A city social-care authority takes residents in their own manual wheelchairs up and down stairs in buildings without lifts. It is tendering for a battery-driven tracked wheelchair stair climber. One trained attendant drives it and walks with it. The passenger stays in the chair.

Crews bring the machine in an estate car and use it several times a day, indoors and on wet outdoor steps. It must couple to the chairs that the residents already own. When the attendant lets go of the controls, it must stop and hold. If power fails on a flight, the passenger must still reach a landing.

The authority will take 300 machines a year at no more than €5,500 each, with charger. The maker is a medium-sized engineering firm that does machining, plastics work, fabrication, finishing and assembly. It also has suppliers of castings, forgings, mouldings, extrusions, pressings, electronics and upholstery.

| Need | Target or limit |
|---|---|
| Chair and passenger | 160 kg |
| Stairs | straight, up to 35°, risers to 180 mm |
| Time for 15 such steps, loaded | 75 s at most |
| Clear stair width | 900 mm |
| Complete machine | 65 kg at most |
| Any load lifted into the car | 50 kg and 1.3 m at most, no tools |
| Push handles | 350 to 480 mm apart, up to 30 mm thick |
| Handles above the chair's lower frame tubes | 530 to 660 mm |
| Lower frame tubes | 450 to 560 mm apart |
| Supply and drive rating | 24 V, 300 W |
| Loaded flights of 15 steps up, per charge | 20 |
| Loaded, on the stairs, hands off | stands by itself |
| Effort to move it without power | 60 N at the hand |
| Weather | rain, 0 to 40 °C |
| Standard | ISO 7176-28 |

The designer's answer:

## What a 35° flight asks

I size the drive at the limits: 160 kg of load and 65 kg of machine.

- Along the slope: 225 × 9.81 × sin 35° = 1,266 N.
- Sliding friction under the tracks, at a coefficient of 0.15: 225 × 9.81 × cos 35° × 0.15 = 271 N.
- Steps with 180 mm risers lie 180 / sin 35° = 314 mm apart. The tracks' lower run is 729 mm between axles, so it always spans two nosings.
- The nose axle stands 204 mm above the ground, higher than a riser, so the track meets the first nosing below the wheel's centre.

## Splitting the load for the car

The machine comes to about 52 kg, which breaks the 50 kg lifting limit in one piece. I therefore divide it into a low track unit, with motor and batteries, and a tiller that holds the chair.

| Choice | Taken | Alternative | Why it loses |
|---|---|---|---|
| Drive | one motor, one shaft through both tracks | a motor per track | It would steer, but adds a second reducer, brake and power stage to the price |
| Lower run | plastic slide strip | rollers | They save 11 N m, but 74 mm rollers need about eight axles a side to back 612 mm |
| Reduction | worm 24:1, planets 3:1 | worm 72:1 | At module 2.5 its wheel is 180 mm across, and the axis is 60 mm above ground |
| Battery | two sealed lead, 12 V 12 Ah | lithium | It saves mass that the 65 kg limit doesn't need, at a higher price |

## Turning 300 W into a climb

The 32-tooth drive wheels have a pitch radius of 40.7 mm. The climb needs (1,266 + 271) × 0.0407 = 63 N m. The motor gives 300 W at 1,500 rpm, or 1.9 N m. Through 72:1, at an assumed efficiency of 0.55, that is 75 N m. The reducer is rated for 150 N m.

Speed is 1,500 / 72 × 256 mm = 5.3 m/min. The worm's lead angle of 4.8° is meant to lock itself, but I don't rely on it: a 2 N m spring-applied brake on the motor holds 2 × 72 = 144 N m at the tracks, where the load pulls with 1,266 × 0.0407 = 52 N m. How far it runs on when the controls are let go is to be tested.

If one track takes the full 150 N m, the 20 mm shaft end sees 16 × 150,000 / (π × 20³) = 95 MPa in torsion, before the keyway's notch effect. That track's pull of 3,680 N, 44 mm outside the bearing, adds 206 MPa in bending. I use 42CrMo4; its fatigue strength at keyway and shoulder has to be worked out before release.

For a power failure, a mitre gearbox on the motor's tail brings a hexagon up under a cap in the cover. A crank of 100 mm throw winds against the closed brake, so the drive holds when the crank is let go. I estimate 30 N down and 50 N up.

## Holding someone else's wheelchair

The chair's lower frame rests on a bent support bar, and two clamps hold its push handles. At 35° the post is 4° from upright. About the bar's ends the load gives 1,566 × 0.422 − 109 × 0.413 = 616 N m. With the carriage at its lowest, the pins are 0.485 m higher and take 1,270 N, or 635 N each.

- **Post:** 100 × 40 × 3 aluminium tube. At the socket's top, 1,270 × 0.482 = 612 N m over 11,270 mm³ gives 54 MPa. The same tube in steel would be about 4 kg heavier.
- **Socket:** four set screws press a steel gib on the post's back and take out the play.
- **Clamp pins:** 12 mm. With a 30 mm handle against the clamp's horn, 635 × 21.5 mm over 170 mm³ gives 80 MPa.
- **Support bar:** 25 × 4 tube. With frame tubes 560 mm apart, bending and torsion together give about 195 MPa at the ears, so it is S355.
- **Adjustment:** the carriage moves 200 mm in steps of 25. The clamps slide on a swept crossbar.

## A tiller that can't come off by accident

On the flight, the load turns the tiller downhill with 1,570 × 0.264 = 415 N m. Two hooks, 165 mm from the pivot, hold it with 2.5 kN between them. Their throats are undercut by 3°, so the load draws them shut. A lowered guard bars the hooks and closes a switch in the drive's safety circuit.

The tiller's forks pass the flats of two collars only while it stands upright, 42° from its latched position. Ball detents keep it there during coupling.

## Rolling on the level

Each side has a rocker with a wheel and a swivel castor. They lift the rear by 645 × sin 1.1° = 12 mm, so the machine can be swung round once the attendant presses the handlebar down. They carry (160 × 0.63 + 52 × 0.4) / 0.645 = 189 kg, and a castor up to about 60 kg. Pressing the handlebar down, with about 250 N, can raise that to about 75 kg. A castor with an 18 mm wide wheel is rated at only 70, so I take one with a 24 mm wheel, rated at 100. On stairs a spring lifts the castor clear of the edges.

## Making 300 a year without press tools

Laser cutting and folding need no dedicated press tools, which suits the price. It asks for constant thickness, straight folds, and drilling after folding where a hole lies beside a bend.

| Pieces | Material | Process |
|---|---|---|
| Frame and side plates | S235 | laser, brake; frame welded; zinc |
| Foot, latch, rockers, clamp arms | S355 | laser; foot and latch folded |
| Cover, hood | aluminium 5052-H32 | laser, brake, powder |
| Slide strips | HDPE | sawn guide profile |
| Drive wheels | aluminium 6061-T6 | sawn toothed bar, turned, broached |
| Idlers, hold-down rollers | acetal | turned; rollers also milled |
| Axles, collars | C45 | turned; collars also milled |
| Post | aluminium 6063-T6 | sawn, drilled |
| Support bar, crossbar | S355 tube | bent |
| Headrest | foam, plywood, leather | moulded, cut, sewn |

Motor, reducer, brake, mitre gearbox, tracks, bearings, rocker wheels, switches and belt are bought.

## Wiring that fails to a stop

The left thumb must hold "enable" and the right thumb "up" or "down". Enable feeds the contactor and brake; the travel buttons pull the reversing relays. Either channel stops the drive without the processor. One eight-core lead runs inside the post to a sealed plug on the deck. Motor leads are 4 mm².

## Building it and getting back in

The drive unit drops between the welded inner plates from above. Wheels, axles and idlers follow, then the slack tracks, and the side plates go on from outside. Two screws at the nose tension the tracks over 10 mm. Six screws free the cover for batteries, fuse and board. For a track change, the tiller, the cover and that side's rocker, side plate and hold-down roller come off.

## Check against the brief

| Target | Verdict |
|---|---|
| 160 kg, 35° | drive: 63 of 75 N m by calculation; to be tested |
| 180 mm risers | nose axle at 204 mm; to be tested |
| 75 s for 15 steps | 53 s by calculation; to be tested |
| 900 mm stairs | met: 804 mm with clamps at their outer stops and pins shut |
| 65 kg | about 52 kg estimated; to be weighed |
| 50 kg, 1.3 m, no tools | lengths met: 1.02 and 1.16 m; no tools: guard, pedal and plug are worked by hand; track unit about 40 kg, to be weighed |
| Handle spacing, thickness | met: 187 to 537 mm for 350 to 480; 34.5 mm at the pin for 30 |
| Handle height | met: 472 to 672 mm from the bar's top to the pins, for 530 to 660 |
| Frame tubes | met for 450 to 560 mm: the bar's ends run straight from 474 to 642 mm apart, and lie only 1.5 mm further forward at 450 |
| 24 V, 300 W | met: two 12 V batteries in series, motor rated 24 V and 300 W |
| 20 flights | 16 A for 53 s is 0.24 Ah; half the charge gives 25; to be tested |
| Stands hands off | **missed** |
| 60 N without power | **missed**: 50 N at the crank estimated, to be tested, but holding the handlebar takes up to about 200 N, as below |
| Rain, temperature, ISO 7176-28 | to be tested, as is the tracks' grip on wet steps |
| €5,500 | not costed: quotes, charger included, are needed before the tender; served by one motor, lead batteries and untooled sheet metal |

Both misses are serious and have one cause. Once per step, the weight passes downhill of the lowest nosing, and the attendant must hold the handlebar back with up to about 200 N. The board has a tilt sensor, which is to stop the drive at a pitch of 38° once the controller's program is written, but that doesn't hold the machine up. Leaning the post 10° further would put the common centre of load and machine at about 0.65 m on the level, right at the rocker axle, and the machine could rock back. With the common centre 0.57 m behind the drive axle and about 0.59 m up, the tracks' lower run must reach at least 0.314 − (0.57 − 0.59 × tan 35°) = 0.16 m further downhill before release, plus a margin for a passenger who leans forward; the added end must fold away while the chair couples, or it would hit the heels and footplates of many chairs, and lock out before the drive can run. Mass, turning room and the loads on handlebar and castors have to be worked out again, and ballast tests must show that the loaded machine stands alone on the stairs before any passenger rides. The model doesn't have these changes yet: it still shows the short lower run, without the folding end and its lockout.

Two more points stay open. There is no powered steering, and swinging the loaded machine round takes the 250 N above: does the buyer's 60 N cover that too? Hand winding takes 314 / 256 × 72 = 88 turns a step, so it is slow and needs a second person while the attendant holds the handlebar. The longer run must free the attendant to wind alone, and a trial with a chair on must show that the crank, which turns under the chair, can be reached from uphill.

design.py (build123d, millimetres) builds the pieces and their assembly, and ends with product, the parts list, where each made piece names the folder of its shop programs. Its other words: bodies: what moves as one, the first standing still; joins: how the copies of a body hold; joints: a tree, each at 0 in the pose drawn; stops: copies that meet at the end of a range; couples: gears, screws, belts and cables; followers: pushed along until they touch; rolls: how it runs on the floor; springs: their two ends; cables: drawn only; order: each copy with the way it comes from, and how far; show: about six seconds of the product at work; comes_out: pulls right out; along: threaded on before the wire is fixed; carries: the load of its use; yearly: how many are made in a year; spec: the ratings, loads, sizes and flows of such a product; drives: what moves each axis; tools: tool points with their payload; unit: two parts of one bought reducer or screw. Part 1 of 5:

FILE: design.py
"""Tracked wheelchair stair climber: a track unit with motor and batteries, and a removable tiller that holds the chair.

Track unit: x from the drive axis toward the nose, y from the middle, z from the tips of the track lugs.
Tiller: u behind its pivot, square to the post, and w along the post. The passenger's left is -y.
"""
import math
from functools import cache

from build123d import *


LEFT, RIGHT = SIDES = (-1, 1)
UP = (Align.CENTER, Align.CENTER, Align.MIN)
DOWN = (Align.CENTER, Align.CENTER, Align.MAX)
PITCHES = {3: 0.5, 4: 0.7, 5: 0.8, 6: 1, 8: 1.25, 10: 1.5}  # ISO metric coarse
CLEAR = {3: 3.4, 4: 4.5, 5: 5.5, 6: 6.6, 8: 9, 10: 11}  # ISO 273 medium
TAP_DRILL = {3: 2.5, 4: 3.3, 5: 4.2, 6: 5, 8: 6.8, 10: 8.5}
CLINCH_HOLE, CLINCH_BODY = {3: 4.2, 4: 5.4, 5: 6.4, 6: 8.7}, {4: (7.9, 2), 5: (8.7, 2), 6: (11, 4)}  # self-clinching nuts and standoffs
LEAD_IN, SLIP, END_PLAY = 0.5, 0.2, 0.5  # chamfer; play of spacers and plastic bearings; play against a welded or folded wall

# Axes of the track unit, as (x, z)
DRIVE = (0, 60)
HEEL = (729, 60)
NOSE = (827, 204)
PIVOT = (549, 143)
ROCKER = (645, 46)
LATCH = (719, 127)
STANCE = 1.1  # on a level floor the rockers lift the rear by this angle
LEAN = 51  # post against the ground run, latched
SWING = 42  # from latched to just past upright, where two detents keep it
UPRIGHT = LEAN + SWING

# Tracks: round-tooth belt HTD 8M, 50 wide, with a lugged polyurethane back
TRACK_Y, TRACK_W = 124, 50
TOOTH_PITCH, TOOTH_H, TOOTH_W, PITCH_LINE = 8, 3.4, 4.9, 0.686
TRACK_TEETH, TRACK_LUGS, TRACK_BACK = 253, 36, 12.1
LUG_H, LUG_TOP, LUG_ROOT = 7, 15, 27
DRIVE_TEETH, GROOVE_DEPTH, GROOVE_R, TIP_R, TIP_ANGLE = 32, 3.6, 2.65, 1, 5.4  # ISO 13050 H8M; the tips' radii stand this far round from a groove
PITCH_R = DRIVE_TEETH * TOOTH_PITCH / (2 * math.pi)
WHEEL_W, FLANGE_T, FLARE = 59, 2.5, (3, 0.8)  # 54 between the flanges, as on an 8M-50 pulley; their rims flare by 15 degrees
WHEEL_IN, WHEEL_OUT = TRACK_Y - WHEEL_W / 2, TRACK_Y + WHEEL_W / 2
DRIVE_D, DRIVE_DISH, DISH_DEPTH, DISH_RIM, DISH_FLAT = 80.1, 62, 6, 2, 26
DRIVE_FLANGE, FLANGE_BORE, FLANGE_SHEET, FLANGE_PLAY, FLANGE_LIP = 87, 70, 1.5, 0.05, 0.6
IDLER_D, IDLER_FLANGE = 73.3, 86
ROLLER_D, ROLLER_FLANGE, ROLLER_HUB = 65.3, 74, 32
POCKETS, POCKET_R, POCKET_AT, POCKET_L = 5, 20, 45, 6  # the roller runs on the track's back, and its pockets take the lugs

# Frame
PLATE_T, INNER_Y, SIDE_Y = 3, 87, 155  # inner faces of the inner plates and of the side plates
INNER_OUT, SIDE_OUT = INNER_Y + PLATE_T, SIDE_Y + PLATE_T
FLOOR_Z, INNER_TOP, PIVOT_BOSS = 30, 139, 24  # the walls of the bay reach up to the cover and carry it
TRAY_T, TRAY_X, TRAY_RIM = 1.5, (62, 605), 50
DRAIN_D, DRAIN_X, DRAIN_Y = 6, (72, 503), 35  # at the low end of the bay, and behind it
BULKHEAD_X = 494
DECK_T, DECK_X, DECK_Z, DECK_DROP = 2, (618, 769), 94, 32
RAIL_X, RAIL_Z, LIP_END, LIP_TOP = (71, 683), 29.5, 620, 58
RAIL_SCREWS, RAIL_SCREW_Z = (82, 270, 425, 580), 47  # a spanner reaches each between the electrics
STRIP_T, STRIP_SCREWS, STRIP_HEAD, STRIP_SINK = 6, (105, 286, 467, 648), 8.96, 1.5
STRIP_W, STRIP_LIP, STRIP_GAP = 60, 7, (53, 55)  # the lips guide the track; the gap between them at their roots and at their tips
SIDE_TOP, SIDE_BOLT, SIDE_HOLE = 80, (706, 105), (763, 195)
TENSION_ANGLE, TENSION_TRAVEL, TENSION_Y, LUG_AHEAD = 34, 10, 72, 35
LOOP_D, FRONT_LOOP, FRONT_LOOP_ANGLE, REAR_LOOP_ANGLE = 8, (-45, 43), 128, 46
LOOP_Y = INNER_Y - LOOP_D / 2
LOOP_EAR = (22, 6)  # frame and loop stay inside the track's back on a flight of 35 degrees
FRONT_LOOP_PATH = [(0, -LOOP_Y), (30, -LOOP_Y), (106, -46), (106, 46), (30, LOOP_Y), (0, LOOP_Y)]
REAR_LOOP_PATH = [(15, -LOOP_Y), (48, -LOOP_Y), (103, -62), (103, 62), (48, LOOP_Y), (15, LOOP_Y)]
FRONT_LOOP_R, REAR_LOOP_R = 24, 12
AXLE_D, PIVOT_D, BAR_D, STAY_D, END_THREAD = 15, 20, 16, 12, 20
AXLE_BAR, AXLE_SHOULDER = 18, INNER_OUT - 0.5
GROMMET_HOLE, LAMP_GROMMET, BULKHEAD_GROMMETS = 12, (275, 74), ((-79, 56), (79, 56))
LAMP = (437, 44)
LAMP_HOLE, MARKER_SCREWS, MARKER_T = 12.2, (-14.5, 14.5), 1.5

# Cover
COVER_T, COVER_TOP, COVER_HEM, COVER_X = 1.5, 141, 59, (9, 505)
COVER_CREASE, COVER_SHOULDER, COVER_SWEEP = 138, 126, 62
COVER_SCREWS, COVER_SCREW_Z = (90, 313, 515), 66
TONGUE_W, TONGUE_X, TONGUE_DROP = 190, -21, 21
HOOD_X, HOOD_BASE, HOOD_CROWN, HOOD_TOP = (44, 226), 94, 48, 166
HOOD_SLOPE = math.atan2(HOOD_TOP - COVER_TOP, (HOOD_BASE - HOOD_CROWN) / 2)
HOOD_TOE = COVER_T * math.cos(HOOD_SLOPE)  # the square-cut edges stand on their inner corners
SEAL_T = 3
SHIELD = (200, 46, 1)

# Drive
WORM_MODULE, WORM_TEETH, WORM_D = 2.5, 24, 30  # one start, with a lead of 4.8 degrees that locks itself
PLANET_MODULE, SUN_TEETH, RING_TEETH, PLANETS = 1, 42, 84, 3
PLANET_RATIO = 1 + RING_TEETH // SUN_TEETH
RATIO, WORM_Z = WORM_TEETH * PLANET_RATIO, (WORM_MODULE * WORM_TEETH + WORM_D) / 2
REDUCER_W, REDUCER_PILOT = 126, 52
MOTOR_X, MOTOR_L, MOTOR_D, MOTOR_FLANGE_T, MOTOR_SINK = 60, 125, 100, 10, 15
MOTOR_BOLTS = [(44 * math.cos(math.radians(a)), 44 * math.sin(math.radians(a))) for a in (30, 150, 210, 330)]
BRAKE_D, BRAKE_L, BRAKE_PCD = 76, 32, 66
BRAKE_BOLTS = [(BRAKE_PCD / 2 * math.cos(math.radians(a)), BRAKE_PCD / 2 * math.sin(math.radians(a))) for a in (0, 120, 240)]
HOUSING_D, HOUSING_BORE, HOUSING_PCD, PILOT_L, PILOT_PLAY = 76, 40, 64, 2.5, 0.04
HOUSING_L = INNER_Y - REDUCER_W / 2
HOUSING_BOLTS = [(HOUSING_PCD / 2 * math.cos(math.radians(a)), HOUSING_PCD / 2 * math.sin(math.radians(a))) for a in (45, 135, 225, 315)]
SHAFT_D, SEAT_D, SEAT_PLAY, SHAFT_THREAD, SHAFT_END = 25, 20, 0.02, 16, WHEEL_OUT - DISH_DEPTH - 0.5
MAIN_KEY, WHEEL_KEY, WHEEL_KEY_Y = (8, 7, 40, 4), (6, 6, 32, 3.5), 120  # DIN 6885: width, height, length, depth in the shaft
IDLER_BORE, PLASTIC_PRESS = 30, 0.08
DRIVE_BEARING, IDLER_BEARING = (20, 47, 14, 28.6), (15, 35, 11, 21.4)  # 6204 and 6202: bore, outside, width, inner ring
JOURNAL, BEARING_FIT, BEARING_FLOAT = (INNER_Y - DRIVE_BEARING[2], INNER_Y + 1), 0.01, 0.3  # the shaft is k5 and the housing H7

# Emergency winder: a mitre gearbox on the motor's tail brings a hexagon up under a cap in the cover, where the crank clears every step and landing
WINDER, WINDER_FLANGE, WINDER_PLATE_T, WINDER_BOLT_Y = 40, (64, 20, 5), 6, 26
MITRE_D, MITRE_FACE, WINDER_INPUT_D, WINDER_OUTPUT_D, WINDER_HEX_L = 24, 4, 15, 12, 10
TAIL_D, TAIL_L, TAIL_KEY = 10, BRAKE_L + WINDER_PLATE_T + WINDER / 2, (3, 3, 12)
WINDER_X, CRANK_CAP_HOLE = MOTOR_X + MOTOR_L + TAIL_L, 22

# Emergency crank, in two clips on the cover's right flank
CRANK_D, CRANK_R, CRANK_THROW, CRANK_SHAFT, CRANK_GRIP = 10, 15, 100, 45, 90
CRANK_HEX, CRANK_SOCKET, CRANK_SEAT = 10, (16, 24), 10
CRANK_PATH = [(0, 0), (CRANK_SHAFT, 0), (CRANK_SHAFT, -CRANK_THROW), (CRANK_SHAFT + CRANK_GRIP, -CRANK_THROW)]
CRANK_SLEEVE = (10.5, 20, 68)  # the grip's bore, outside and length
PUSH_WASHER, PUSH_CAP = (18.4, 2), (19.5, 7.4, 5.6)  # its push-on retainers: outside and height, and the cap's depth
PUSH_BORE = CRANK_D - 0.08
CRANK_AT, CRANK_TILT, CRANK_OFF, CRANK_CLIP_HOLE = (120, 96), 45, 12, 5
CRANK_CLIPS = [((2 * CRANK_SEAT, 0), 0), ((CRANK_SHAFT, -CRANK_THROW / 2), 90)]  # on the crank: place and heading

# Electrics
TRAY_TOP = FLOOR_Z + TRAY_T
BATTERY = (98, 151, 95)  # sealed lead 12 V 12 Ah
PAD_GAP = INNER_Y - BATTERY[1] / 2
BATTERY_X = [BULKHEAD_X - PAD_GAP - k * BATTERY[0] for k in (1.5, 0.5)]
BATTERY_TOP, POLES = TRAY_TOP + BATTERY[2], (36, 62)
STRAP_T, STRAP_W, STRAP_SCREW_X = 1.5, 30, 274
PAD_T, PAD_Z = 12, 82
STRAP_PAD, STRAP_GAP = (180, 28, 6), 4  # the foam is squeezed by a third
STRAP_TOP = BATTERY_TOP + STRAP_GAP + STRAP_T
BOARD, BOARD_R, BOARD_X, BOARD_Z, BOARD_T = (110, 150), 3, 205, FLOOR_Z + 8, 1.6
BOARD_HOLES = [(-50, -70), (-50, 70), (50, -70), (50, 0), (50, 70)]  # a driver reaches each past the motor
BOARD_PLUGS = {"supply": (14, 66), "motor": (39, 3), "tiller": (6, -66), "feed": (-7, 66), "deck": (-23, 66), "contactor": (-36, -66), "brake": (-40, 66), "lamp": (-20, -66)}
XT60_PITCH, XT60_H, JST_H = 7.2, 16, 7
CONTACTOR, FUSE, UNIT_SCREWS = (112, -66), (112, 66), (-26, 26)
TILLER_SOCKET, CHARGE_SOCKET, MAIN_SWITCH, PANEL_HOLE = (655, 0), (40, 76), (-40, 76), 16.2
PLUG_SEAT, PLUG_L, TETHER_L, MAIN_TRAVEL = 1.5, 55, 45, 2.5

# Rockers, level, from their pivot
ROCKER_T, ROCKER_OUT, HUB_D, HUB_L, BUSH_D = 6, 175, 26, 16, 18
ROCKER_H = DRIVE[1] + ROCKER[0] * math.sin(math.radians(STANCE)) + (ROCKER[1] - DRIVE[1]) * math.cos(math.radians(STANCE))
SIDE_WHEEL_D, SIDE_WHEEL_W, STUB_D, STUB_COLLAR_D, STUB_COLLAR, STUB_THREAD = 75, 32, 12, 20, 5, 14
STUB_END = STUB_COLLAR + SIDE_WHEEL_W + END_PLAY
SIDE_WHEEL = (-90, SIDE_WHEEL_D / 2 - ROCKER_H)
CASTOR_D, CASTOR_H, CASTOR_TRAIL, CASTOR_Y, CASTOR_STEM = 50, 70, 22, 222, 15
CASTOR = (74, CASTOR_H - ROCKER_H)
ROCKER_LOBE = (41, 27)
ROCKER_PEG, PEG_D, PEG_L, ROCK = (32, 28), 12, 15, (-25, 13)  # radius and angle of the peg; castor up and castor down
BIAS_WIRE, BIAS_R, BIAS_TURNS, BIAS_PITCH, BIAS_LEGS, BIAS_PRELOAD = 2, 15.5, 3, 2.3, (25, 30), 50
BIAS_PIN = (26, 190)  # radius and angle
SPRING_PIN_D, SPRING_PIN_L, SPRING_PIN_WALL, SPRING_PIN_CHAMFER, SPRING_PIN_SLOT = 3, 10, 0.6, 0.6, 0.36  # ISO 8752

# Tiller foot and latch, level with the track unit, from the pivot
FOOT_T, FOOT_Y, FOOT_TOP, FOOT_X = 4, 72, 85, (47, 182.5)
FOOT_OUT = FOOT_Y + FOOT_T
COLLAR_D, COLLAR_L, COLLAR_BORE, COLLAR_LEAD, COLLAR_THREAD = 40, 14, 20.1, 2, 4
NOSE_D, NOSE_FLATS, NOSE_PLAY, FORK_PLAY = 32, 24, 0.3, 0.5  # the fork passes the collars' flats only while the tiller is upright
COLLAR_SCREW_Y = FOOT_Y - END_PLAY - COLLAR_L / 2
PRONG_U, PRONG_W, STOP_W = (26, 48), -69, -45
DETENT_D, DETENT_L, DETENT_BALL, DETENT_STROKE, DETENT_NUT = 16, 24, 10, 3.5, (24, 8)  # ball plunger M16 in a nut ISO 4035
DETENT_W, DETENT_BITE = -60, 1.5  # upright, the ball stands this far past the prong's face
DETENT_U = PRONG_U[0] - math.sqrt(DETENT_BITE * (DETENT_BALL - DETENT_BITE))
DETENT_Y = FOOT_OUT - DETENT_BITE + DETENT_STROKE
SOCKET_TOP, WELD_NUT, WELD_NUT_HOLE = 90, (14, 6.5), 10.5  # DIN 929 M8
CATCH, CATCH_D, CATCH_PLAY = (162, 34), 12, 0.8
HOOK_T, HOOK_Y, PEDAL_X, PEDAL_Z, PEDAL_DROP, HOOK_SWING = 4, 64, (28, 88), 20, 36, 19  # the pedal lies high enough for the hooks to unfold side by side
SPRING_X, LATCH_SPRING, PEG_SEAT, PEG_LEAD = 36, (1.5, 15, 8, 60), (11, 6, 6), 1.5  # springs: wire, outside, coils, free length
HOOK_BUMP = (-16, 27, 4)  # presses the latch switch
SWITCH_SETTING, SWITCH_SPACER, SWITCH_REACH = 2, 12, 46  # two V3 lever switches, set in slots
SWITCH_TRAVEL, SWITCH_PRESSED, GUARD_SWITCH_ANGLE = 6.8, 5.3, 45  # degrees of the lever; it switches at 3.7
GUARD, GUARD_T, GUARD_ANGLE, GUARD_L, GUARD_W, GUARD_OFF, GUARD_SWING = (190, 68), 2, 72.8, 63, 100, 11, 130
GUARD_Y, GUARD_WEB, GUARD_TOE = FOOT_Y - END_PLAY, (-3, 28), (35, 7)
GUARD_BAR_D, GUARD_BAR, GUARD_BAR_PLAY = 10, (16, 204), 0.6  # radius and angle from the hinge, lowered, where it bars the hooks
HOOK_HORN = (4, 199)  # its radius, and its angle from the guard's hinge

# Tiller, as (u, w)
POST_W, POST_FRONT, POST_REAR, POST_WALL, POST_ENDS = 100, -14, 26, 3, (26, 1059)
POST_MID, POST_DEPTH = (POST_FRONT + POST_REAR) / 2, POST_REAR - POST_FRONT
POST_PLAY, FOOT_BOLT_Y, FOOT_BOLT_W, CABLE_W, GLAND_HOLE = 0.6, 34, 42, 55, 12.2
SOCKET_Y = POST_W / 2 + POST_PLAY
# Four set screws press a gib on the post's back, in line with its side walls, so that it stands in its socket without play
GIB_T, GIB_PLAY, GIB_TOP, GIB_HOLE, FOOT_REAR_T = 4, 0.5, 100, 22, 6
GIB_SCREW_L, GIB_SCREWS = 10, [(s * 44, w) for s in SIDES for w in (38, 84)]
SOCKET_REAR = POST_REAR + GIB_T + GIB_PLAY
POST_BACKING = (93, 32, 6)  # spreads the nuts' pull to the post's side walls
RATING_PLATE, RATING_W = (46, 34, 1.5), 47
SUPPORT_D, SUPPORT_WALL, SUPPORT_R, SUPPORT_W = 25, 4, 50, 87
SUPPORT_PATH = [(122, -321), (122, -205), (-31, -135), (-31, 135), (122, 205), (122, 321)]
PASSENGER = (-300, 500)  # mass centre of chair and passenger
EAR_SCREWS, EAR_PLAY, TAB_T, TAB_ALONG = ((18, 100), (12, 38)), 0.7, 3, 94
CAP_T, CAP_LEG, CAP_PLAY, CAP_SCREWS = 2, 90, 0.2, ((-1, 1029), (14, 977))
CAP_Y = POST_W / 2 - POST_WALL - CAP_PLAY - CAP_T
CONTROLS_U, STOP_Y = 5, -24
GAUGE_Y, KEY_Y = 0, 25
BUTTON_Y = {"up": 67, "down": 49, "enable": -67}  # it runs only while the left thumb holds enable and the right thumb up or down
BUTTON_D, BUTTON_PITCH, BUTTON_TRAVEL = 12, 0.75, 1.5
LEAD_HOLE, LEAD_BUSH = 10, (8, 9, 12, 1)  # the bush lines the buttons' leads' way through post, block and bar: bore, length, head, its height
HANDLE_D, HANDLE_L, HANDLE_W, CLAMP_BLOCK, HANDLE_BOLT_Y = 22, 396, 1034, (30, 40, 156), 36
HANDLE_WALL, HANDLE_BORE, HANDLE_HOLE = 2, 22.25, 6.1
HANDLE_U = POST_REAR + CLAMP_BLOCK[0] / 2
GRIP_D, GRIP_L, RING_D, RING_L = 32, 112, 36, 8
HEADREST, HEADREST_CROWN, HEADREST_EDGE, HEADREST_TIP, HEADREST_DRAFT, CLOTH_T, BACKING_T = (133, 170, 102), 345, 5, 5, 1, 1, 12
PANEL_Y = HEADREST[1] / 2 - 2 * CLOTH_T  # the seams stand proud of the side panels
ZIP_TOP, ZIP_TEETH, ZIP_AT, ZIP_PULL = 8, (4, 0.8), -62, 25
MOUNT_T, MOUNT_W, MOUNT_FOOT, MOUNT_KNEE, MOUNT_L, HEADREST_MID = 3, 80, 865, 895, 128, 72
MOUNT_SCREW_Y, MOUNT_SCREW_W, BACKING_SCREWS = 25, 880, [(a, y) for a in (-14, 40) for y in (-25, 25)]

# Carriage and clamps
CARRIAGE_T, CARRIAGE_W, CARRIAGE_L, LINER, LINER_PLAY = 3, 674, 125, (96, 20, 2), 0.4
LINER_GAP = LINER[2] + LINER_PLAY
CARRIAGE_Y, CARRIAGE_FRONT = POST_W / 2 + LINER_GAP, POST_FRONT - LINER_GAP - CARRIAGE_T
TRIM, TRIM_U, TRIM_SCREW = (44, 8, 2), 9, 7
TRIM_W = (CARRIAGE_L - TRIM[1]) / 2
TIE, TIE_PITCH = 20, 42
TIE_U = POST_REAR + LINER_GAP + TIE / 2
CARRIAGE_RANGE, INDEX_PITCH, INDEX_D, INDEX_STROKE, INDEX_KNOB_U = (-125, 75), 25, 10, 6, 65
STOP_SCREW_Y, TAPPER, TAPPER_PILOT = 35, (4.8, 13, 9.1, 4), 3.8  # ISO 7049: size, length, head, height
STOP_SCREWS = [CARRIAGE_W + travel + way * (TIE_PITCH + TIE / 2 + TAPPER[2] / 2) for travel, way in zip(CARRIAGE_RANGE, (-1, 1))]
PLUNGER_BORE, PISTON_D, STEP_D, STEM_D, STEM_BORE, KNOB_THREAD = 14.25, 14, 10, 8, 8.2, 13
INDEX_SPRING, INDEX_SPRING_L, PIN_SPRING, PIN_SPRING_L = (1, 13, 3, 18), 14, (1, 13, 11, 72), 58
CROSS, CROSS_WALL, CROSS_R, CROSS_W, CROSS_KNEE, CROSS_END, CROSS_SWEEP = 20, 2, 60, 716, 55, 322, 15
CROSS_U = CARRIAGE_FRONT - CROSS / 2
CROSS_TIP = CROSS_U - (CROSS_END - CROSS_KNEE) * math.tan(math.radians(CROSS_SWEEP))
CROSS_PATH = [(CROSS_TIP, -CROSS_END), (CROSS_U, -CROSS_KNEE), (CROSS_U, CROSS_KNEE), (CROSS_TIP, CROSS_END)]
SLEEVE, SLEEVE_L, ARM_T, ARM_TIP = 25, 58, 6, (-77, -19)
CLAMP_SET, CLAMP_RANGE = {LEFT: 134, RIGHT: 152}, (SLEEVE_L + 0.9, 240)  # along the crossbar from its knees: as set, and from the bend outward
CLAMP_STOP, CLAMP_STOP_PILOT = CLAMP_RANGE[1] + (ARM_T + TAPPER[2] / 2) / math.cos(math.radians(CROSS_SWEEP)), 4.1  # a screw's head keeps the clamp on the bar
HORN_D, HORN_L, HORN_AT, HORN_SPIGOT = 12, 58, -44, 8.8  # a gripped push handle lies between horn and arm, and the pin spans that gap
BARREL_D, BARREL_L, BARREL_SPIGOT, BARREL_FLOOR, PIN_D, PIN_OUT, PIN_STROKE = 22, 72, (19, ARM_T + 2), 5, 12, 42, 40

# Safety belt: front and rear edge of the webbing, as (u, w), and its distance from the middle
BELT_T, BELT_Y, ROLL_W = 2, 60, 50
BUCKLE, ADJUSTER = (-22, 581, 58), (-33, 551, 66)  # u, w and the angle of the webbing there
BELT_RUN = [((8, 668), (36, 641), BELT_Y), ((-6, 653), (27, 623), BELT_Y), ((-34, 608), (2, 582), BELT_Y), ((-55, 556), (-14, 538), BELT_Y), ((-62, 481), (-18, 472), ROLL_W / 2), ((-62, 304), (-18, 302), ROLL_W / 2)]


def at_angle(length, angle, centre=(0, 0)):
    return centre[0] + length * math.cos(math.radians(angle)), centre[1] + length * math.sin(math.radians(angle))


def leaning(u, w, lean=LEAN):
    """A place on the tiller, level with the track unit, from the pivot."""
    return at_angle(u, lean - 90, at_angle(w, lean))


STOP_BAR = at_angle(PRONG_U[1] + BAR_D / 2, UPRIGHT - 90, at_angle(STOP_W, UPRIGHT, PIVOT))
DETENT = at_angle(DETENT_U, UPRIGHT - 90, at_angle(DETENT_W, UPRIGHT, PIVOT))
CROSS_STOPS = [(CROSS_U - CLAMP_STOP * math.sin(math.radians(CROSS_SWEEP)), s * (CROSS_KNEE + CLAMP_STOP * math.cos(math.radians(CROSS_SWEEP)))) for s in SIDES]
BIAS_HOLE = at_angle(BIAS_PIN[0], BIAS_PIN[1] - STANCE, ROCKER)


# ---------------------------------------------------------------- sketches that several pieces use


def normals(corners):
    """For a band drawn anticlockwise round circles (x, y, r), the outward direction of each straight run. A negative r is a hollow."""
    return [math.atan2(b[1] - a[1], b[0] - a[0]) - math.acos((a[2] - b[2]) / math.dist(a[:2], b[:2])) for a, b in zip(corners, corners[1:] + corners[:1])]


def turn(before, after, r):
    return (after - before) % math.tau if r > 0 else -((before - after) % math.tau)


def outline(*corners):
    """The face inside straight runs and arcs round the given circles; a corner with no radius is sharp."""
    corners = [(*c, 0)[:3] for c in corners]
    ways = normals(corners)
    on = lambda c, a: (c[0] + c[2] * math.cos(a), c[1] + c[2] * math.sin(a))
    with BuildSketch() as face:
        with BuildLine():
            for k, c in enumerate(corners):
                if c[2]:
                    ThreePointArc(on(c, ways[k - 1]), on(c, ways[k - 1] + turn(ways[k - 1], ways[k], c[2]) / 2), on(c, ways[k]))
                Line(on(c, ways[k]), on(corners[(k + 1) % len(corners)], ways[k]))
        make_face()
    return face.sketch


def folded(points, t, r):
    """The section of a bent sheet: its outer side follows the points, the metal lies to their left, and the bends have the inside radius r."""
    points = [Vector(*p) for p in points]
    runs = [(b - a).normalized() for a, b in zip(points, points[1:])]
    lefts = [Vector(-d.Y, d.X) for d in runs]
    there, back = [], []
    for k in range(1, len(points) - 1):
        reach = r + t if runs[k - 1].cross(runs[k]).Z > 0 else -r
        centre = points[k] + (lefts[k - 1] + lefts[k]) * (reach / (1 + lefts[k - 1].dot(lefts[k])))
        there.append((centre.X, centre.Y, reach))
        back.insert(0, (centre.X, centre.Y, t - reach))
    ends = [(p.X, p.Y) for p in (points[0], points[-1], points[-1] + lefts[-1] * t, points[0] + lefts[0] * t)]
    return outline(ends[0], *there, ends[1], ends[2], *back, ends[3])


def channel(inside, depth, t, top=0):
    """The section of a U that opens downward, with the outside of its web at top."""
    return folded([(inside / 2 + t, top - depth), (inside / 2 + t, top), (-inside / 2 - t, top), (-inside / 2 - t, top - depth)], t, t)


def square_tube(w, h, wall, r=2):
    with BuildSketch() as tube:
        RectangleRounded(w, h, r)
        Rectangle(w - 2 * wall, h - 2 * wall, mode=Mode.SUBTRACT)
    return tube.sketch


def round_tube(d, wall=0):
    with BuildSketch() as tube:
        Circle(d / 2)
        if wall:
            Circle(d / 2 - wall, mode=Mode.SUBTRACT)
    return tube.sketch


def bent(points, r, section):
    """Rod or tube bent in the XY plane through the points, with the centre-line radius r."""
    with BuildPart() as bar:
        with BuildLine() as path:
            FilletPolyline(*points, radius=r)
        with BuildSketch(Plane(points[0], x_dir=(0, 0, 1), z_dir=Vector(*points[1]) - Vector(*points[0]))):
            add(section)
        sweep(path=path.wire())
    return bar.part


def tapped(d, depth):
    """A blind tapped hole from z = 0 down, with the drilled run-out under it."""
    with BuildPart() as hole:
        Cylinder(d / 2, depth, align=DOWN)
        Cylinder(TAP_DRILL[d] / 2, depth + 3 * PITCHES[d], align=DOWN)
    return hole.part


def rims(part, d):
    """The round edges of that diameter."""
    return part.edges().filter_by(GeomType.CIRCLE).filter_by(lambda e: abs(e.radius - d / 2) < 0.005)


def ends(part, d):
    """The first and the last round edge of that diameter along z."""
    found = rims(part, d).sort_by(Axis.Z)
    return [found[0], found[-1]]


def sleeve(bore, d, length):
    with BuildPart() as ring:
        Cylinder(d / 2, length, align=UP)
        Hole(bore / 2)
        chamfer(ring.edges().filter_by(GeomType.CIRCLE), 0.3)
    return ring.part


def axle(d, length, thread=8):
    """A fixed axle along z, tapped at both ends."""
    with BuildPart() as bar:
        Cylinder(d / 2, length)
        chamfer(ends(bar, d), LEAD_IN)
        with Locations(Pos(0, 0, length / 2), Pos(0, 0, -length / 2) * Rot(180, 0, 0)):
            add(tapped(thread, END_THREAD), mode=Mode.SUBTRACT)
    return bar.part


def spool(flange, barrel):
    """The blank of a flanged track wheel, from its inner face up."""
    side = [(0, 0), (flange / 2, 0), (flange / 2, FLANGE_T - FLARE[1]), (flange / 2 - FLARE[0], FLANGE_T), (barrel / 2, FLANGE_T)]
    with BuildPart() as wheel:
        with BuildSketch(Plane.XZ):
            Polygon(*side, *[(r, WHEEL_W - z) for r, z in reversed(side)], align=None)
        revolve()
        chamfer(ends(wheel, flange), LEAD_IN)
    return wheel.part


def flatted(play=0):
    """The section of a lock collar's nose, with its flats along x."""
    with BuildSketch() as nose:
        Circle((NOSE_D + play) / 2)
        Rectangle(2 * NOSE_D, NOSE_FLATS + play, mode=Mode.INTERSECT)
    return nose.sketch


def coil(spring, length):
    wire, outer, _, _ = spring
    with BuildPart() as tube:
        Cylinder(outer / 2, length, align=UP)
        Hole(outer / 2 - wire)
    return tube.part


# ---------------------------------------------------------------- frame


@cache
def make_inner_plate():
    ear_l, ear_r = LOOP_EAR
    with BuildPart() as plate:
        with BuildSketch(Plane.XZ) as flat:
            add(outline((*FRONT_LOOP, ear_r), (*DRIVE, 44), (58, FLOOR_Z - 20, -20), (DECK_X[1] - 26, FLOOR_Z + 28, 28), (817, 103, -40), (*NOSE, 22), (*at_angle(30, REAR_LOOP_ANGLE, NOSE), 12),
                        (NOSE[0] - 8, NOSE[1] - 2, 22), (625, 168, -34), (*PIVOT, PIVOT_BOSS), (514, INNER_TOP + 10, -10), (TRAY_X[0], INNER_TOP - 6, 6), (TRAY_X[0] - 16, 112, -10), (*DRIVE, 44), (-51, 76, -6),
                        (*at_angle(ear_l, FRONT_LOOP_ANGLE, FRONT_LOOP), ear_r)))
            with Locations(DRIVE):  # the drive drops in from above
                Circle(HOUSING_BORE / 2, mode=Mode.SUBTRACT)
                Rectangle(SEAT_D + 2, 50, align=(Align.CENTER, Align.MIN), mode=Mode.SUBTRACT)
                with Locations(*HOUSING_BOLTS):
                    Circle(CLEAR[6] / 2, mode=Mode.SUBTRACT)
            for place, d in ((HEEL, AXLE_BAR + 0.3), (DETENT, DETENT_D + 1), (ROCKER, BAR_D + 0.3), (STOP_BAR, BAR_D + 0.3), (LATCH, BAR_D + 0.3), (SIDE_BOLT, CLEAR[6]), (LAMP_GROMMET, GROMMET_HOLE)):
                with Locations(place):
                    Circle(d / 2, mode=Mode.SUBTRACT)
            with Locations(PIVOT):  # keys the lock collar
                add(flatted(SLIP), rotation=UPRIGHT, mode=Mode.SUBTRACT)
            with Locations(NOSE):
                SlotCenterToCenter(TENSION_TRAVEL, AXLE_BAR + 0.3, rotation=TENSION_ANGLE, mode=Mode.SUBTRACT)
            with Locations(*[(x, RAIL_SCREW_Z) for x in RAIL_SCREWS]):
                Circle(CLEAR[6] / 2, mode=Mode.SUBTRACT)
        extrude(amount=PLATE_T / 2, both=True)
    return plate.part


BOARD_POSTS = [(BOARD_X + x, y) for x, y in BOARD_HOLES]
TRAY_NUTS = [(x + along, y) for x, y in (CONTACTOR, FUSE) for along in UNIT_SCREWS] + [(STRAP_SCREW_X, 0)]


@cache
def make_tray():
    with BuildPart() as tray:
        with BuildSketch(Plane.XZ):
            add(folded([(TRAY_X[0], INNER_TOP), (TRAY_X[0], FLOOR_Z), (TRAY_X[1], FLOOR_Z), (TRAY_X[1], TRAY_RIM)], TRAY_T, TRAY_T))
        extrude(amount=INNER_Y, both=True)
        with BuildSketch(Plane.YZ.offset(TRAY_X[0])):  # the front wall closes the bay round the motor
            with Locations((0, DRIVE[1] + WORM_Z + MOTOR_D / 2)):
                SlotCenterToCenter(MOTOR_D, MOTOR_D + 3, rotation=90)
        extrude(amount=TRAY_T, mode=Mode.SUBTRACT)
        with Locations(*[(x, s * DRAIN_Y) for x in DRAIN_X for s in SIDES]):
            Hole(DRAIN_D / 2)
        with Locations(*BOARD_POSTS):
            Hole(CLINCH_HOLE[3] / 2)
        with Locations(*TRAY_NUTS):
            Hole(CLINCH_HOLE[4] / 2)
    return tray.part


@cache
def make_bulkhead():
    with BuildPart() as wall:
        with BuildSketch(Plane.YZ):
            add(outline((-INNER_Y, TRAY_TOP), (INNER_Y, TRAY_TOP), (INNER_Y - 6, INNER_TOP - 6, 6), (6 - INNER_Y, INNER_TOP - 6, 6)))
            with Locations(*BULKHEAD_GROMMETS):
                Circle(GROMMET_HOLE / 2, mode=Mode.SUBTRACT)
            with Locations((0, STRAP_TOP - STRAP_T / 2)):  # takes the battery strap's tongue
                Rectangle(STRAP_W + 2 * END_PLAY, STRAP_T + END_PLAY, mode=Mode.SUBTRACT)
        extrude(amount=TRAY_T)
    return wall.part


@cache
def make_deck():
    with BuildPart() as deck:
        with BuildSketch(Plane.XZ):
            with Locations((sum(DECK_X) / 2, 0)):
                add(channel(DECK_X[1] - DECK_X[0] - 2 * DECK_T, DECK_DROP, DECK_T, DECK_Z))
        extrude(amount=INNER_Y, both=True)
        with Locations(TILLER_SOCKET):
            Hole(PANEL_HOLE / 2)
        with Locations((LATCH[0] + SPRING_X, 0)):
            Hole(PEG_SEAT[2] / 2 + 0.1)
        with Locations(*[Plane.YZ.offset(DECK_X[1]) * Pos(*place) for place in (CHARGE_SOCKET, MAIN_SWITCH)]):
            Hole(PANEL_HOLE / 2, 2 * DECK_T)
    return deck.part


@cache
def make_stop_bar():
    with BuildPart() as bar:
        Cylinder(BAR_D / 2, 2 * INNER_OUT)
        chamfer(ends(bar, BAR_D), LEAD_IN)
    return bar.part


@cache
def make_tension_lug():
    with BuildPart() as lug:
        with BuildSketch():
            add(outline((-11, 0), (11, 0), (7, 20, 4), (-7, 20, 4)))
        extrude(amount=ROCKER_T)
    return lug.part


@cache
def make_front_loop():
    return bent(FRONT_LOOP_PATH, FRONT_LOOP_R, round_tube(LOOP_D))


@cache
def make_rear_loop():
    return bent(REAR_LOOP_PATH, REAR_LOOP_R, round_tube(LOOP_D))


@cache
def make_spring_peg():
    d, height, spigot = PEG_SEAT
    with BuildPart() as peg:
        Cylinder(d / 2, height, align=UP)
        chamfer(ends(peg, d)[1], PEG_LEAD)
        Cylinder(spigot / 2, DECK_T, align=DOWN)
    return peg.part


def side_plate(lamp):
    """The left side plate; its bottom edge is folded in to form the rail that the track runs under."""
    bend_top = RAIL_Z + 2 * PLATE_T
    peg_r, peg_angle = ROCKER_PEG
    play = math.degrees(END_PLAY / 2 / peg_r)
    with BuildSketch() as slot:
        SlotArc(Edge.make_three_point_arc(*[at_angle(peg_r, peg_angle - STANCE - swing, ROCKER) for swing in (ROCK[0] + play, 0, ROCK[1] - play)]), PEG_D + END_PLAY)
    with BuildPart() as plate:
        with BuildSketch(Plane.XZ.offset(SIDE_Y)):
            add(outline((RAIL_X[0], bend_top), (RAIL_X[1], bend_top), (*HEEL, 19), (766, 96, -20), (*NOSE, 17.5), (731, 162, 30), (591, 114, -9), (*PIVOT, 13), (472, SIDE_TOP + 20, -20), (RAIL_X[0] + 6, SIDE_TOP - 6, 6)))
        extrude(amount=PLATE_T)
        with BuildSketch(Plane.YZ.offset(RAIL_X[0])):
            add(folded([(-SIDE_OUT, LIP_TOP), (-SIDE_OUT, RAIL_Z), (-INNER_OUT, RAIL_Z), (-INNER_OUT, LIP_TOP)], PLATE_T, PLATE_T))
        extrude(amount=RAIL_X[1] - RAIL_X[0])
        with BuildSketch(Plane.XY):  # the lip ends ahead of the rocker's axle
            add(outline((LIP_END, -INNER_OUT + 1), (LIP_END + 3, -INNER_OUT - 2 * PLATE_T, 3), (RAIL_X[1] + 1, -INNER_OUT - 3 * PLATE_T), (RAIL_X[1] + 1, -INNER_OUT + 1)))
        extrude(amount=LIP_TOP + 1, mode=Mode.SUBTRACT)
        with BuildSketch(Plane.XZ.offset(SIDE_Y)):
            for place, d in ((HEEL, CLEAR[8]), (PIVOT, CLEAR[8]), (LATCH, BAR_D + 0.25), (ROCKER, BAR_D + 0.25), (SIDE_BOLT, CLEAR[6]), (SIDE_HOLE, 3.5), (BIAS_HOLE, SPRING_PIN_D),
                             *[((x, COVER_SCREW_Z), CLINCH_HOLE[5]) for x in COVER_SCREWS]):
                with Locations(place):
                    Circle(d / 2)
            with Locations(NOSE):
                SlotCenterToCenter(TENSION_TRAVEL, CLEAR[8], rotation=TENSION_ANGLE)
            add(slot.sketch)  # limits the rocker
            if lamp:
                with Locations(LAMP):
                    Circle(LAMP_HOLE / 2)
                    with Locations(*[(x, 0) for x in MARKER_SCREWS]):
                        Circle(CLINCH_HOLE[4] / 2)
        extrude(amount=PLATE_T, mode=Mode.SUBTRACT)
        with Locations(*[Plane.XZ.offset(INNER_OUT) * Pos(x, RAIL_SCREW_Z) for x in RAIL_SCREWS]):
            Hole(CLINCH_HOLE[6] / 2, 2 * PLATE_T)
        with Locations(*[(x, -TRACK_Y, RAIL_Z) for x in STRIP_SCREWS]):
            Hole(CLINCH_HOLE[4] / 2, 2 * PLATE_T)
    return plate.part


@cache
def make_side_plate_left():
    return side_plate(lamp=True)


@cache
def make_side_plate_right():
    left = side_plate(lamp=False)
    with BuildPart() as plate:
        mirror(left, Plane.XZ)
    return plate.part


@cache
def make_plate_stay():
    """Ties a side plate to its inner plate inside the track's loop."""
    return axle(STAY_D, SIDE_Y - INNER_OUT, thread=6)


def strip_section():
    side = [(STRIP_GAP[0] / 2, 0), (STRIP_GAP[1] / 2, -STRIP_LIP), (STRIP_W / 2, -STRIP_LIP), (STRIP_W / 2, STRIP_T)]
    return [*side, *[(-y, z) for y, z in reversed(side)]]


@cache
def make_slide_strip():
    """The track's teeth slide between its lips; both ends are cut to a ramp."""
    ramp = STRIP_T + STRIP_LIP
    with BuildPart() as strip:
        with BuildSketch(Plane.YZ.offset(RAIL_X[0])):
            Polygon(*strip_section(), align=None)
        extrude(amount=RAIL_X[1] - RAIL_X[0])
        with BuildSketch(Plane.XZ):
            Polygon((RAIL_X[0] + ramp, -STRIP_LIP), (RAIL_X[1] - ramp, -STRIP_LIP), (RAIL_X[1], STRIP_T), (RAIL_X[0], STRIP_T), align=None)
        extrude(amount=STRIP_W, both=True, mode=Mode.INTERSECT)
        with Locations(*[Pos(x, 0, 0) * Rot(180, 0, 0) for x in STRIP_SCREWS]):
            CounterSinkHole(CLEAR[4] / 2, STRIP_HEAD / 2 + STRIP_SINK, counter_sink_angle=90)  # ISO 10642 M4, sunk below the running face
    return strip.part


@cache
def make_marker_plate():
    with BuildPart() as plate:
        with BuildSketch():
            add(outline((-30.5, -30.5, 1.5), (25.5, -30.5, 1.5), (25.5, -16.5, 1.5), (22, -14, -1), (16, 4, 5), (-16, 4, 5), (-22, -14, -1), (-30.5, -16.5, 1.5)))
            Circle(LAMP_HOLE / 2, mode=Mode.SUBTRACT)
            with Locations(*[(x, 0) for x in MARKER_SCREWS]):
                Circle(CLEAR[4] / 2, mode=Mode.SUBTRACT)
        extrude(amount=MARKER_T)
    return plate.part


@cache
def make_cover():
    side, (front, rear) = SIDE_OUT + COVER_T, COVER_X
    with BuildPart() as cover:
        with BuildSketch(Plane.YZ.offset(front)):
            add(folded([(side, COVER_HEM), (side, COVER_SHOULDER), (COVER_CREASE, COVER_TOP), (-COVER_CREASE, COVER_TOP), (-side, COVER_SHOULDER), (-side, COVER_HEM)], COVER_T, 2))
        extrude(amount=PIVOT[0])
        with BuildSketch(Plane.XZ):  # the sides sweep back from the drive wheels, and step round the rollers
            add(outline((front, COVER_TOP + 1), (front + COVER_SWEEP, COVER_HEM + COVER_SWEEP, COVER_SWEEP), (537, COVER_HEM + 9, 9), (535, 103, 11), (rear + 8, 122, -8), (rear, COVER_TOP + 1)))
        extrude(amount=side + 1, both=True, mode=Mode.INTERSECT)
        with BuildSketch(Plane.XZ):  # the tongue over the reducer
            add(folded([(front, COVER_TOP), (TONGUE_X, COVER_TOP), (TONGUE_X - TONGUE_DROP, COVER_TOP - TONGUE_DROP)], COVER_T, 2))
        extrude(amount=TONGUE_W / 2, both=True)
        with BuildSketch(Plane.XY.offset(COVER_TOP)):  # the motor stands through it
            with Locations((sum(HOOD_X) / 2, 0)):
                RectangleRounded(HOOD_X[1] - HOOD_X[0] - 2 * SEAL_T, HOOD_BASE - 12, 5)
        extrude(amount=-COVER_T, mode=Mode.SUBTRACT)
        with Locations(*[Plane.XZ * Pos(x, COVER_SCREW_Z) for x in COVER_SCREWS]):
            Hole(CLEAR[5] / 2)
        with Locations((WINDER_X, 0, COVER_TOP)):  # over the winder's hexagon
            Hole(CRANK_CAP_HOLE / 2, 2 * COVER_T)
        with Locations(*[Plane.XZ.offset(-side) * Pos(*CRANK_AT) * Rot(0, 0, CRANK_TILT) * Pos(*place) for place, _ in CRANK_CLIPS]):
            Hole(CRANK_CLIP_HOLE / 2, 2 * COVER_T)
    return cover.part


@cache
def make_hood():
    crown = HOOD_TOP - COVER_TOP + HOOD_TOE
    with BuildPart() as hood:
        with BuildSketch(Plane.YZ):
            add(folded([(HOOD_BASE / 2, HOOD_TOE), (HOOD_CROWN / 2, crown), (-HOOD_CROWN / 2, crown), (-HOOD_BASE / 2, HOOD_TOE)], COVER_T, 2))
        extrude(amount=HOOD_X[1] - HOOD_X[0])
    return hood.part


@cache
def make_hood_seal():
    """Shuts an end of the hood against rain."""
    with BuildPart() as seal:
        with BuildSketch() as wall:
            Trapezoid(HOOD_BASE - 2 * COVER_T * math.sin(HOOD_SLOPE), HOOD_TOP - COVER_TOP + HOOD_TOE - COVER_T, math.degrees(HOOD_SLOPE), align=(Align.CENTER, Align.MIN))
            fillet(wall.vertices().group_by(Axis.Y)[-1], 2)
        extrude(amount=SEAL_T)
    return seal.part


@cache
def make_terminal_shield():
    """Lines the cover over the batteries' tabs."""
    with BuildPart() as shield:
        with BuildSketch():
            RectangleRounded(*SHIELD[:2], 4)
        extrude(amount=SHIELD[2])
    return shield.part


@cache
def make_crank():
    """With the main switch off, it winds the machine off the stairs against the closed brake, with 30 N down and 50 N up. Let go, the brake holds."""
    return bent(CRANK_PATH, CRANK_R, round_tube(CRANK_D))


@cache
def make_crank_socket():
    d, length = CRANK_SOCKET
    with BuildPart() as socket:
        Cylinder(d / 2, length, align=UP)
        chamfer(ends(socket, d), LEAD_IN)
        add(hexagon(CRANK_HEX + SLIP, length), mode=Mode.SUBTRACT)
    return socket.part


@cache
def make_crank_grip():
    """Turns on the crank's end."""
    bore, d, length = CRANK_SLEEVE
    with BuildPart() as grip:
        Cylinder(d / 2, length, align=UP)
        chamfer(ends(grip, d), 1)
        Hole(bore / 2)
    return grip.part


@cache
def make_winder_plate():
    """Lies on the brake under its three screws, and carries the mitre gearbox."""
    lower, right, left = BRAKE_BOLTS
    with BuildPart() as plate:
        with BuildSketch():
            add(outline((*lower, 9), (0, WINDER_BOLT_Y, 11), (*right, 9), (*left, 9), (0, -WINDER_BOLT_Y, 11)))
            Circle(WINDER_INPUT_D / 2 + END_PLAY, mode=Mode.SUBTRACT)
        extrude(amount=WINDER_PLATE_T)
        with Locations(*BRAKE_BOLTS):
            Hole(CLEAR[4] / 2)
        with Locations(*[(0, s * WINDER_BOLT_Y) for s in SIDES]):
            Hole(5 / 2)
    return plate.part


@cache
def make_battery_strap():
    front = BATTERY_X[0] - BATTERY[0] / 2 - STRAP_T
    with BuildPart() as strap:
        with BuildSketch(Plane.XZ):
            add(folded([(BULKHEAD_X + 4, STRAP_TOP), (front, STRAP_TOP), (front, TRAY_TOP + STRAP_T), (STRAP_SCREW_X - 7, TRAY_TOP + STRAP_T)], STRAP_T, STRAP_T))
        extrude(amount=STRAP_W / 2, both=True)
        with Locations((STRAP_SCREW_X, 0)):
            Hole(CLEAR[4] / 2)
    return strap.part


@cache
def make_battery_pad():
    """Beds the batteries against the inner plates and the bulkhead."""
    with BuildPart() as pad:
        with BuildSketch():
            RectangleRounded(150, 30, 4)
        extrude(amount=PAD_T)
    return pad.part


@cache
def make_strap_pad():
    """Presses the batteries onto the tray."""
    with BuildPart() as pad:
        with BuildSketch():
            RectangleRounded(*STRAP_PAD[:2], 4)
        extrude(amount=STRAP_PAD[2])
    return pad.part


@cache
def make_controller_board():
    with BuildPart() as board:
        with BuildSketch():
            RectangleRounded(*BOARD, BOARD_R)
            with Locations(*BOARD_HOLES):
                Circle(3.2 / 2, mode=Mode.SUBTRACT)
        extrude(amount=BOARD_T)
    return board.part


# ---------------------------------------------------------------- drive and tracks


@cache
def make_bearing_housing():
    seat, width = DRIVE_BEARING[1] + BEARING_FIT, DRIVE_BEARING[2] + BEARING_FLOAT
    with BuildPart() as housing:
        Cylinder(HOUSING_D / 2, HOUSING_L, align=UP)
        Cylinder((REDUCER_PILOT - PILOT_PLAY) / 2, PILOT_L, align=DOWN)
        with Locations((0, 0, HOUSING_L)):
            CounterBoreHole(HOUSING_BORE / 2, seat / 2, width)
        chamfer([*ends(housing, HOUSING_D), ends(housing, seat)[1], ends(housing, REDUCER_PILOT - PILOT_PLAY)[0]], LEAD_IN)
        with Locations(*HOUSING_BOLTS):
            Hole(CLEAR[6] / 2)
    return housing.part


@cache
def make_drive_shaft():
    with BuildPart() as shaft:
        Cylinder((SHAFT_D - SEAT_PLAY) / 2, 2 * JOURNAL[0])
        Cylinder((SEAT_D + BEARING_FIT) / 2, 2 * JOURNAL[1])
        Cylinder((SEAT_D - SEAT_PLAY) / 2, 2 * SHAFT_END)
        chamfer(ends(shaft, SHAFT_D - SEAT_PLAY) + ends(shaft, SEAT_D - SEAT_PLAY), LEAD_IN)
        with Locations(Pos(0, 0, SHAFT_END), Pos(0, 0, -SHAFT_END) * Rot(180, 0, 0)):
            add(tapped(8, SHAFT_THREAD), mode=Mode.SUBTRACT)
        for (width, _, length, depth), d, places in ((MAIN_KEY, SHAFT_D, [0]), (WHEEL_KEY, SEAT_D, [-WHEEL_KEY_Y, WHEEL_KEY_Y])):
            with BuildSketch(Plane.YZ.offset(d / 2 - depth)):
                with Locations(*[(0, z) for z in places]):
                    SlotOverall(length, width, rotation=90)
            extrude(amount=depth, mode=Mode.SUBTRACT)
    return shaft.part

KEYWAY_R = SEAT_D / 2 + 2.8


def drive_teeth():
    """The section of a 32-8M toothed bar: round grooves whose flanks open into rounded tips."""
    tip, root = DRIVE_D / 2 - TIP_R, DRIVE_D / 2 - GROOVE_DEPTH + GROOVE_R
    return outline(*[corner for a in (k * 360 / DRIVE_TEETH for k in range(DRIVE_TEETH))
                     for corner in ((*at_angle(tip, a - TIP_ANGLE), TIP_R), (*at_angle(root, a), -GROOVE_R), (*at_angle(tip, a + TIP_ANGLE), TIP_R))])


def drive_wheel(lip):
    """A shoulder at each end takes a flange, and its edge is then rolled over the flange by lip."""
    seat, proud = (FLANGE_BORE - FLANGE_PLAY) / 2, FLANGE_T - FLANGE_SHEET
    with BuildPart() as wheel:
        with BuildSketch(Plane.XZ):
            edge = [(seat - lip, 0), (seat + lip, proud), (seat, proud)] if lip else [(seat, 0)]
            Polygon((0, 0), *edge, *[(r, WHEEL_W - z) for r, z in reversed(edge)], (0, WHEEL_W), align=None)
        revolve()
        with BuildSketch(Plane.XY.offset(FLANGE_T)):
            add(drive_teeth())
        extrude(amount=WHEEL_W - 2 * FLANGE_T)
        with BuildSketch(Plane.XZ * Pos(0, WHEEL_W)):
            Polygon((0, 0), (0, -DISH_DEPTH), (DISH_FLAT / 2, -DISH_DEPTH), (DRIVE_DISH / 2, -DISH_RIM), (DRIVE_DISH / 2 + DISH_RIM, 0), align=None)
        revolve(mode=Mode.SUBTRACT)
        Hole(SEAT_D / 2)
        chamfer(ends(wheel, SEAT_D)[0], LEAD_IN)
        Box(KEYWAY_R, WHEEL_KEY[0], WHEEL_W, align=(Align.MIN, Align.CENTER, Align.MIN), mode=Mode.SUBTRACT)
    return wheel.part


@cache
def make_drive_wheel():
    return drive_wheel(FLANGE_LIP)


@cache
def make_wheel_flange():
    """From the face that lies on the teeth."""
    inside = [(FLANGE_BORE / 2, 0), (DRIVE_FLANGE / 2 - FLARE[0], 0), (DRIVE_FLANGE / 2, FLARE[1])]
    with BuildPart() as flange:
        with BuildSketch(Plane.XZ):
            Polygon(*inside, *[(r, z + FLANGE_SHEET) for r, z in reversed(inside)], align=None)
        revolve()
    return flange.part


@cache
def make_drive_spacer():
    return sleeve(SEAT_D + SLIP, 28, WHEEL_IN - INNER_Y)


@cache
def make_idler():
    seat, width = IDLER_BEARING[1] - PLASTIC_PRESS, IDLER_BEARING[2]
    with BuildPart() as idler:
        add(spool(IDLER_FLANGE, IDLER_D))
        with Locations(Pos(0, 0, WHEEL_W), Rot(180, 0, 0)):
            CounterBoreHole(IDLER_BORE / 2, seat / 2, width)
        chamfer(ends(idler, seat), LEAD_IN)
    return idler.part


@cache
def make_inner_spacer():
    return sleeve(AXLE_D + SLIP, 20, WHEEL_IN - INNER_OUT)


@cache
def make_bearing_spacer():
    return sleeve(AXLE_D + SLIP, 20, WHEEL_W - 2 * IDLER_BEARING[2])


@cache
def make_outer_spacer():
    with BuildPart() as shim:
        with BuildSketch():
            add(round_tube(21, (21 - AXLE_D - 0.3) / 2))
        extrude(amount=SIDE_Y - WHEEL_OUT)
    return shim.part


@cache
def make_heel_axle():
    with BuildPart() as bar:
        add(axle(AXLE_D - SEAT_PLAY, 2 * SIDE_Y))
        Cylinder(AXLE_BAR / 2, 2 * AXLE_SHOULDER)
        chamfer(ends(bar, AXLE_BAR), LEAD_IN)
    return bar.part


@cache
def make_nose_axle():
    with BuildPart() as bar:
        add(make_heel_axle())
        with Locations(*[Plane.YZ * Pos(0, s * TENSION_Y) for s in SIDES]):
            Hole(6 / 2)
    return bar.part


@cache
def make_pivot_shaft():
    with BuildPart() as bar:
        add(axle(PIVOT_D, 2 * SIDE_Y))
        with Locations(*[Plane.YZ * Pos(0, s * COLLAR_SCREW_Y) for s in SIDES]):
            Hole(COLLAR_THREAD / 2)
    return bar.part


@cache
def make_roller():
    with BuildPart() as roller:
        add(spool(ROLLER_FLANGE, ROLLER_D))
        with BuildSketch(Plane.XY.offset(FLANGE_T)):
            with PolarLocations(POCKET_AT, POCKETS):
                SlotCenterToCenter(POCKET_L, 2 * POCKET_R, rotation=90)
        extrude(amount=WHEEL_W - 2 * FLANGE_T, mode=Mode.SUBTRACT)
        with Locations((0, 0, INNER_OUT + END_PLAY - WHEEL_IN)):
            Cylinder(ROLLER_HUB / 2, SIDE_Y - INNER_OUT - 2 * END_PLAY, align=UP)
        Hole((PIVOT_D + SLIP) / 2)
        chamfer(ends(roller, PIVOT_D + SLIP), LEAD_IN)
    return roller.part


TRACK_WHEELS = [(*DRIVE, PITCH_R), (*HEEL, IDLER_D / 2 + TOOTH_H + PITCH_LINE), (*NOSE, IDLER_D / 2 + TOOTH_H + PITCH_LINE), (*PIVOT, -ROLLER_D / 2 - TRACK_BACK)]


def track_runs():
    """The pitch line from under the drive wheel rearward: for each wheel, the next wheel, the normal, and the lengths of the run and of the wrap."""
    ways, runs = normals(TRACK_WHEELS), []
    for k, a in enumerate(TRACK_WHEELS):
        b, after = TRACK_WHEELS[(k + 1) % 4], ways[(k + 1) % 4]
        runs.append((a, b, ways[k], math.sqrt(math.dist(a[:2], b[:2]) ** 2 - (a[2] - b[2]) ** 2), turn(ways[k], after, b[2]) * b[2]))
    return runs


TRACK_RUNS = track_runs()
TRACK_L = sum(run + wrap for *_, run, wrap in TRACK_RUNS)


def on_track(s, h):
    """The point s along the pitch line and h outside it."""
    s %= TRACK_L
    for a, b, way, run, wrap in TRACK_RUNS:
        if s <= run:
            return at_angle(s, math.degrees(way) + 90, at_angle(a[2] + h, math.degrees(way), a))
        if s <= run + wrap + 1e-9:
            return at_angle(b[2] + h, math.degrees(way + (s - run) / b[2]), b)
        s -= run + wrap


ROLLER_LUG = min((on_track(k * TRACK_L / TRACK_LUGS, TRACK_BACK) for k in range(TRACK_LUGS)), key=lambda lug: math.dist(lug, PIVOT))
ROLLER_TURN = math.degrees(math.atan2(ROLLER_LUG[1] - PIVOT[1], ROLLER_LUG[0] - PIVOT[0]))  # a pocket faces that lug


@cache
def make_track():
    pitch, spacing = TRACK_L / TRACK_TEETH, TRACK_L / TRACK_LUGS
    with BuildLine(Plane.XZ) as teeth:
        for s in (k * pitch for k in range(TRACK_TEETH)):
            ThreePointArc(on_track(s - TOOTH_W / 2, -PITCH_LINE), on_track(s, -PITCH_LINE - TOOTH_H), on_track(s + TOOTH_W / 2, -PITCH_LINE))
            Line(on_track(s + TOOTH_W / 2, -PITCH_LINE), on_track(s + pitch - TOOTH_W / 2, -PITCH_LINE))
    with BuildSketch(Plane.XZ) as back:
        add(outline(*[(x, z, r + TRACK_BACK) for x, z, r in TRACK_WHEELS]))
        for s in (k * spacing for k in range(TRACK_LUGS)):
            middle, tip = Vector(on_track(s, TRACK_BACK)), Vector(on_track(s, TRACK_BACK + LUG_H))
            with Locations(Location(tip, math.degrees(math.atan2((tip - middle).Y, (tip - middle).X)) - 90)):
                flank = (LUG_ROOT - LUG_TOP) / 2 * (LUG_H + 4) / LUG_H
                Polygon((-LUG_TOP / 2 - flank, -LUG_H - 4), (LUG_TOP / 2 + flank, -LUG_H - 4), (LUG_TOP / 2, 0), (-LUG_TOP / 2, 0), align=None)
    with BuildPart() as track:
        extrude(Face(back.sketch.face().outer_wire(), [teeth.wire()]), amount=TRACK_W / 2, both=True)
    return track.part


# ---------------------------------------------------------------- rockers


@cache
def make_rocker():
    with BuildPart() as rocker:
        with BuildSketch(Plane.XZ):
            add(outline((*SIDE_WHEEL, 15), (0, 0, 18), (18, -4, 9), (38, -4, -6), (56, 9, 7), (*ROCKER_LOBE, 18), (-14, 36, -20)))
            for place, d in (((0, 0), HUB_D + 0.2), (SIDE_WHEEL, STUB_D + 0.2)):
                with Locations(place):
                    Circle(d / 2, mode=Mode.SUBTRACT)
        extrude(amount=ROCKER_T / 2, both=True)
    return rocker.part


@cache
def make_castor_shelf():
    reach = CASTOR_Y - ROCKER_OUT
    with BuildPart() as shelf:
        with BuildSketch():
            add(outline((26, 0), (61, 0), (CASTOR[0], reach, 19), (40, 18, 14)))
            with Locations((CASTOR[0], reach)):
                Circle(CLEAR[10] / 2, mode=Mode.SUBTRACT)
        extrude(amount=ROCKER_T / 2, both=True)
    return shelf.part


@cache
def make_rocker_hub():
    return sleeve(BUSH_D, HUB_D, HUB_L)


@cache
def make_wheel_stub():
    with BuildPart() as stub:
        Cylinder(STUB_COLLAR_D / 2, STUB_COLLAR, align=UP)
        with Locations((0, 0, -ROCKER_T)):
            Cylinder(STUB_D / 2, ROCKER_T + STUB_END, align=UP)
        chamfer(ends(stub, STUB_D), LEAD_IN)
        with Locations((0, 0, STUB_END)):
            add(tapped(6, STUB_THREAD), mode=Mode.SUBTRACT)
    return stub.part


@cache
def make_rocker_peg():
    with BuildPart() as peg:
        Cylinder(PEG_D / 2, PEG_L, align=UP)
        chamfer(ends(peg, PEG_D), LEAD_IN)
    return peg.part


def bias_leg(place, d):
    """The angle between a pin and the point at which the leg that bears on it leaves the coil."""
    return math.degrees(math.acos((BIAS_R + (BIAS_WIRE + d) / 2) / place[0]))


BIAS_START = BIAS_PIN[1] - bias_leg(BIAS_PIN, SPRING_PIN_D)
BIAS_WRAP = 360 * BIAS_TURNS + BIAS_START - ROCKER_PEG[1] - bias_leg(ROCKER_PEG, PEG_D)
BIAS_TIPS = [(*at_angle(BIAS_LEGS[0], BIAS_START + 90, at_angle(BIAS_R, BIAS_START)), 0),
             (*at_angle(BIAS_LEGS[1], BIAS_START - BIAS_WRAP - 90, at_angle(BIAS_R, BIAS_START - BIAS_WRAP)), BIAS_PITCH * BIAS_WRAP / 360)]
BIAS_Y = SIDE_OUT + 1.8
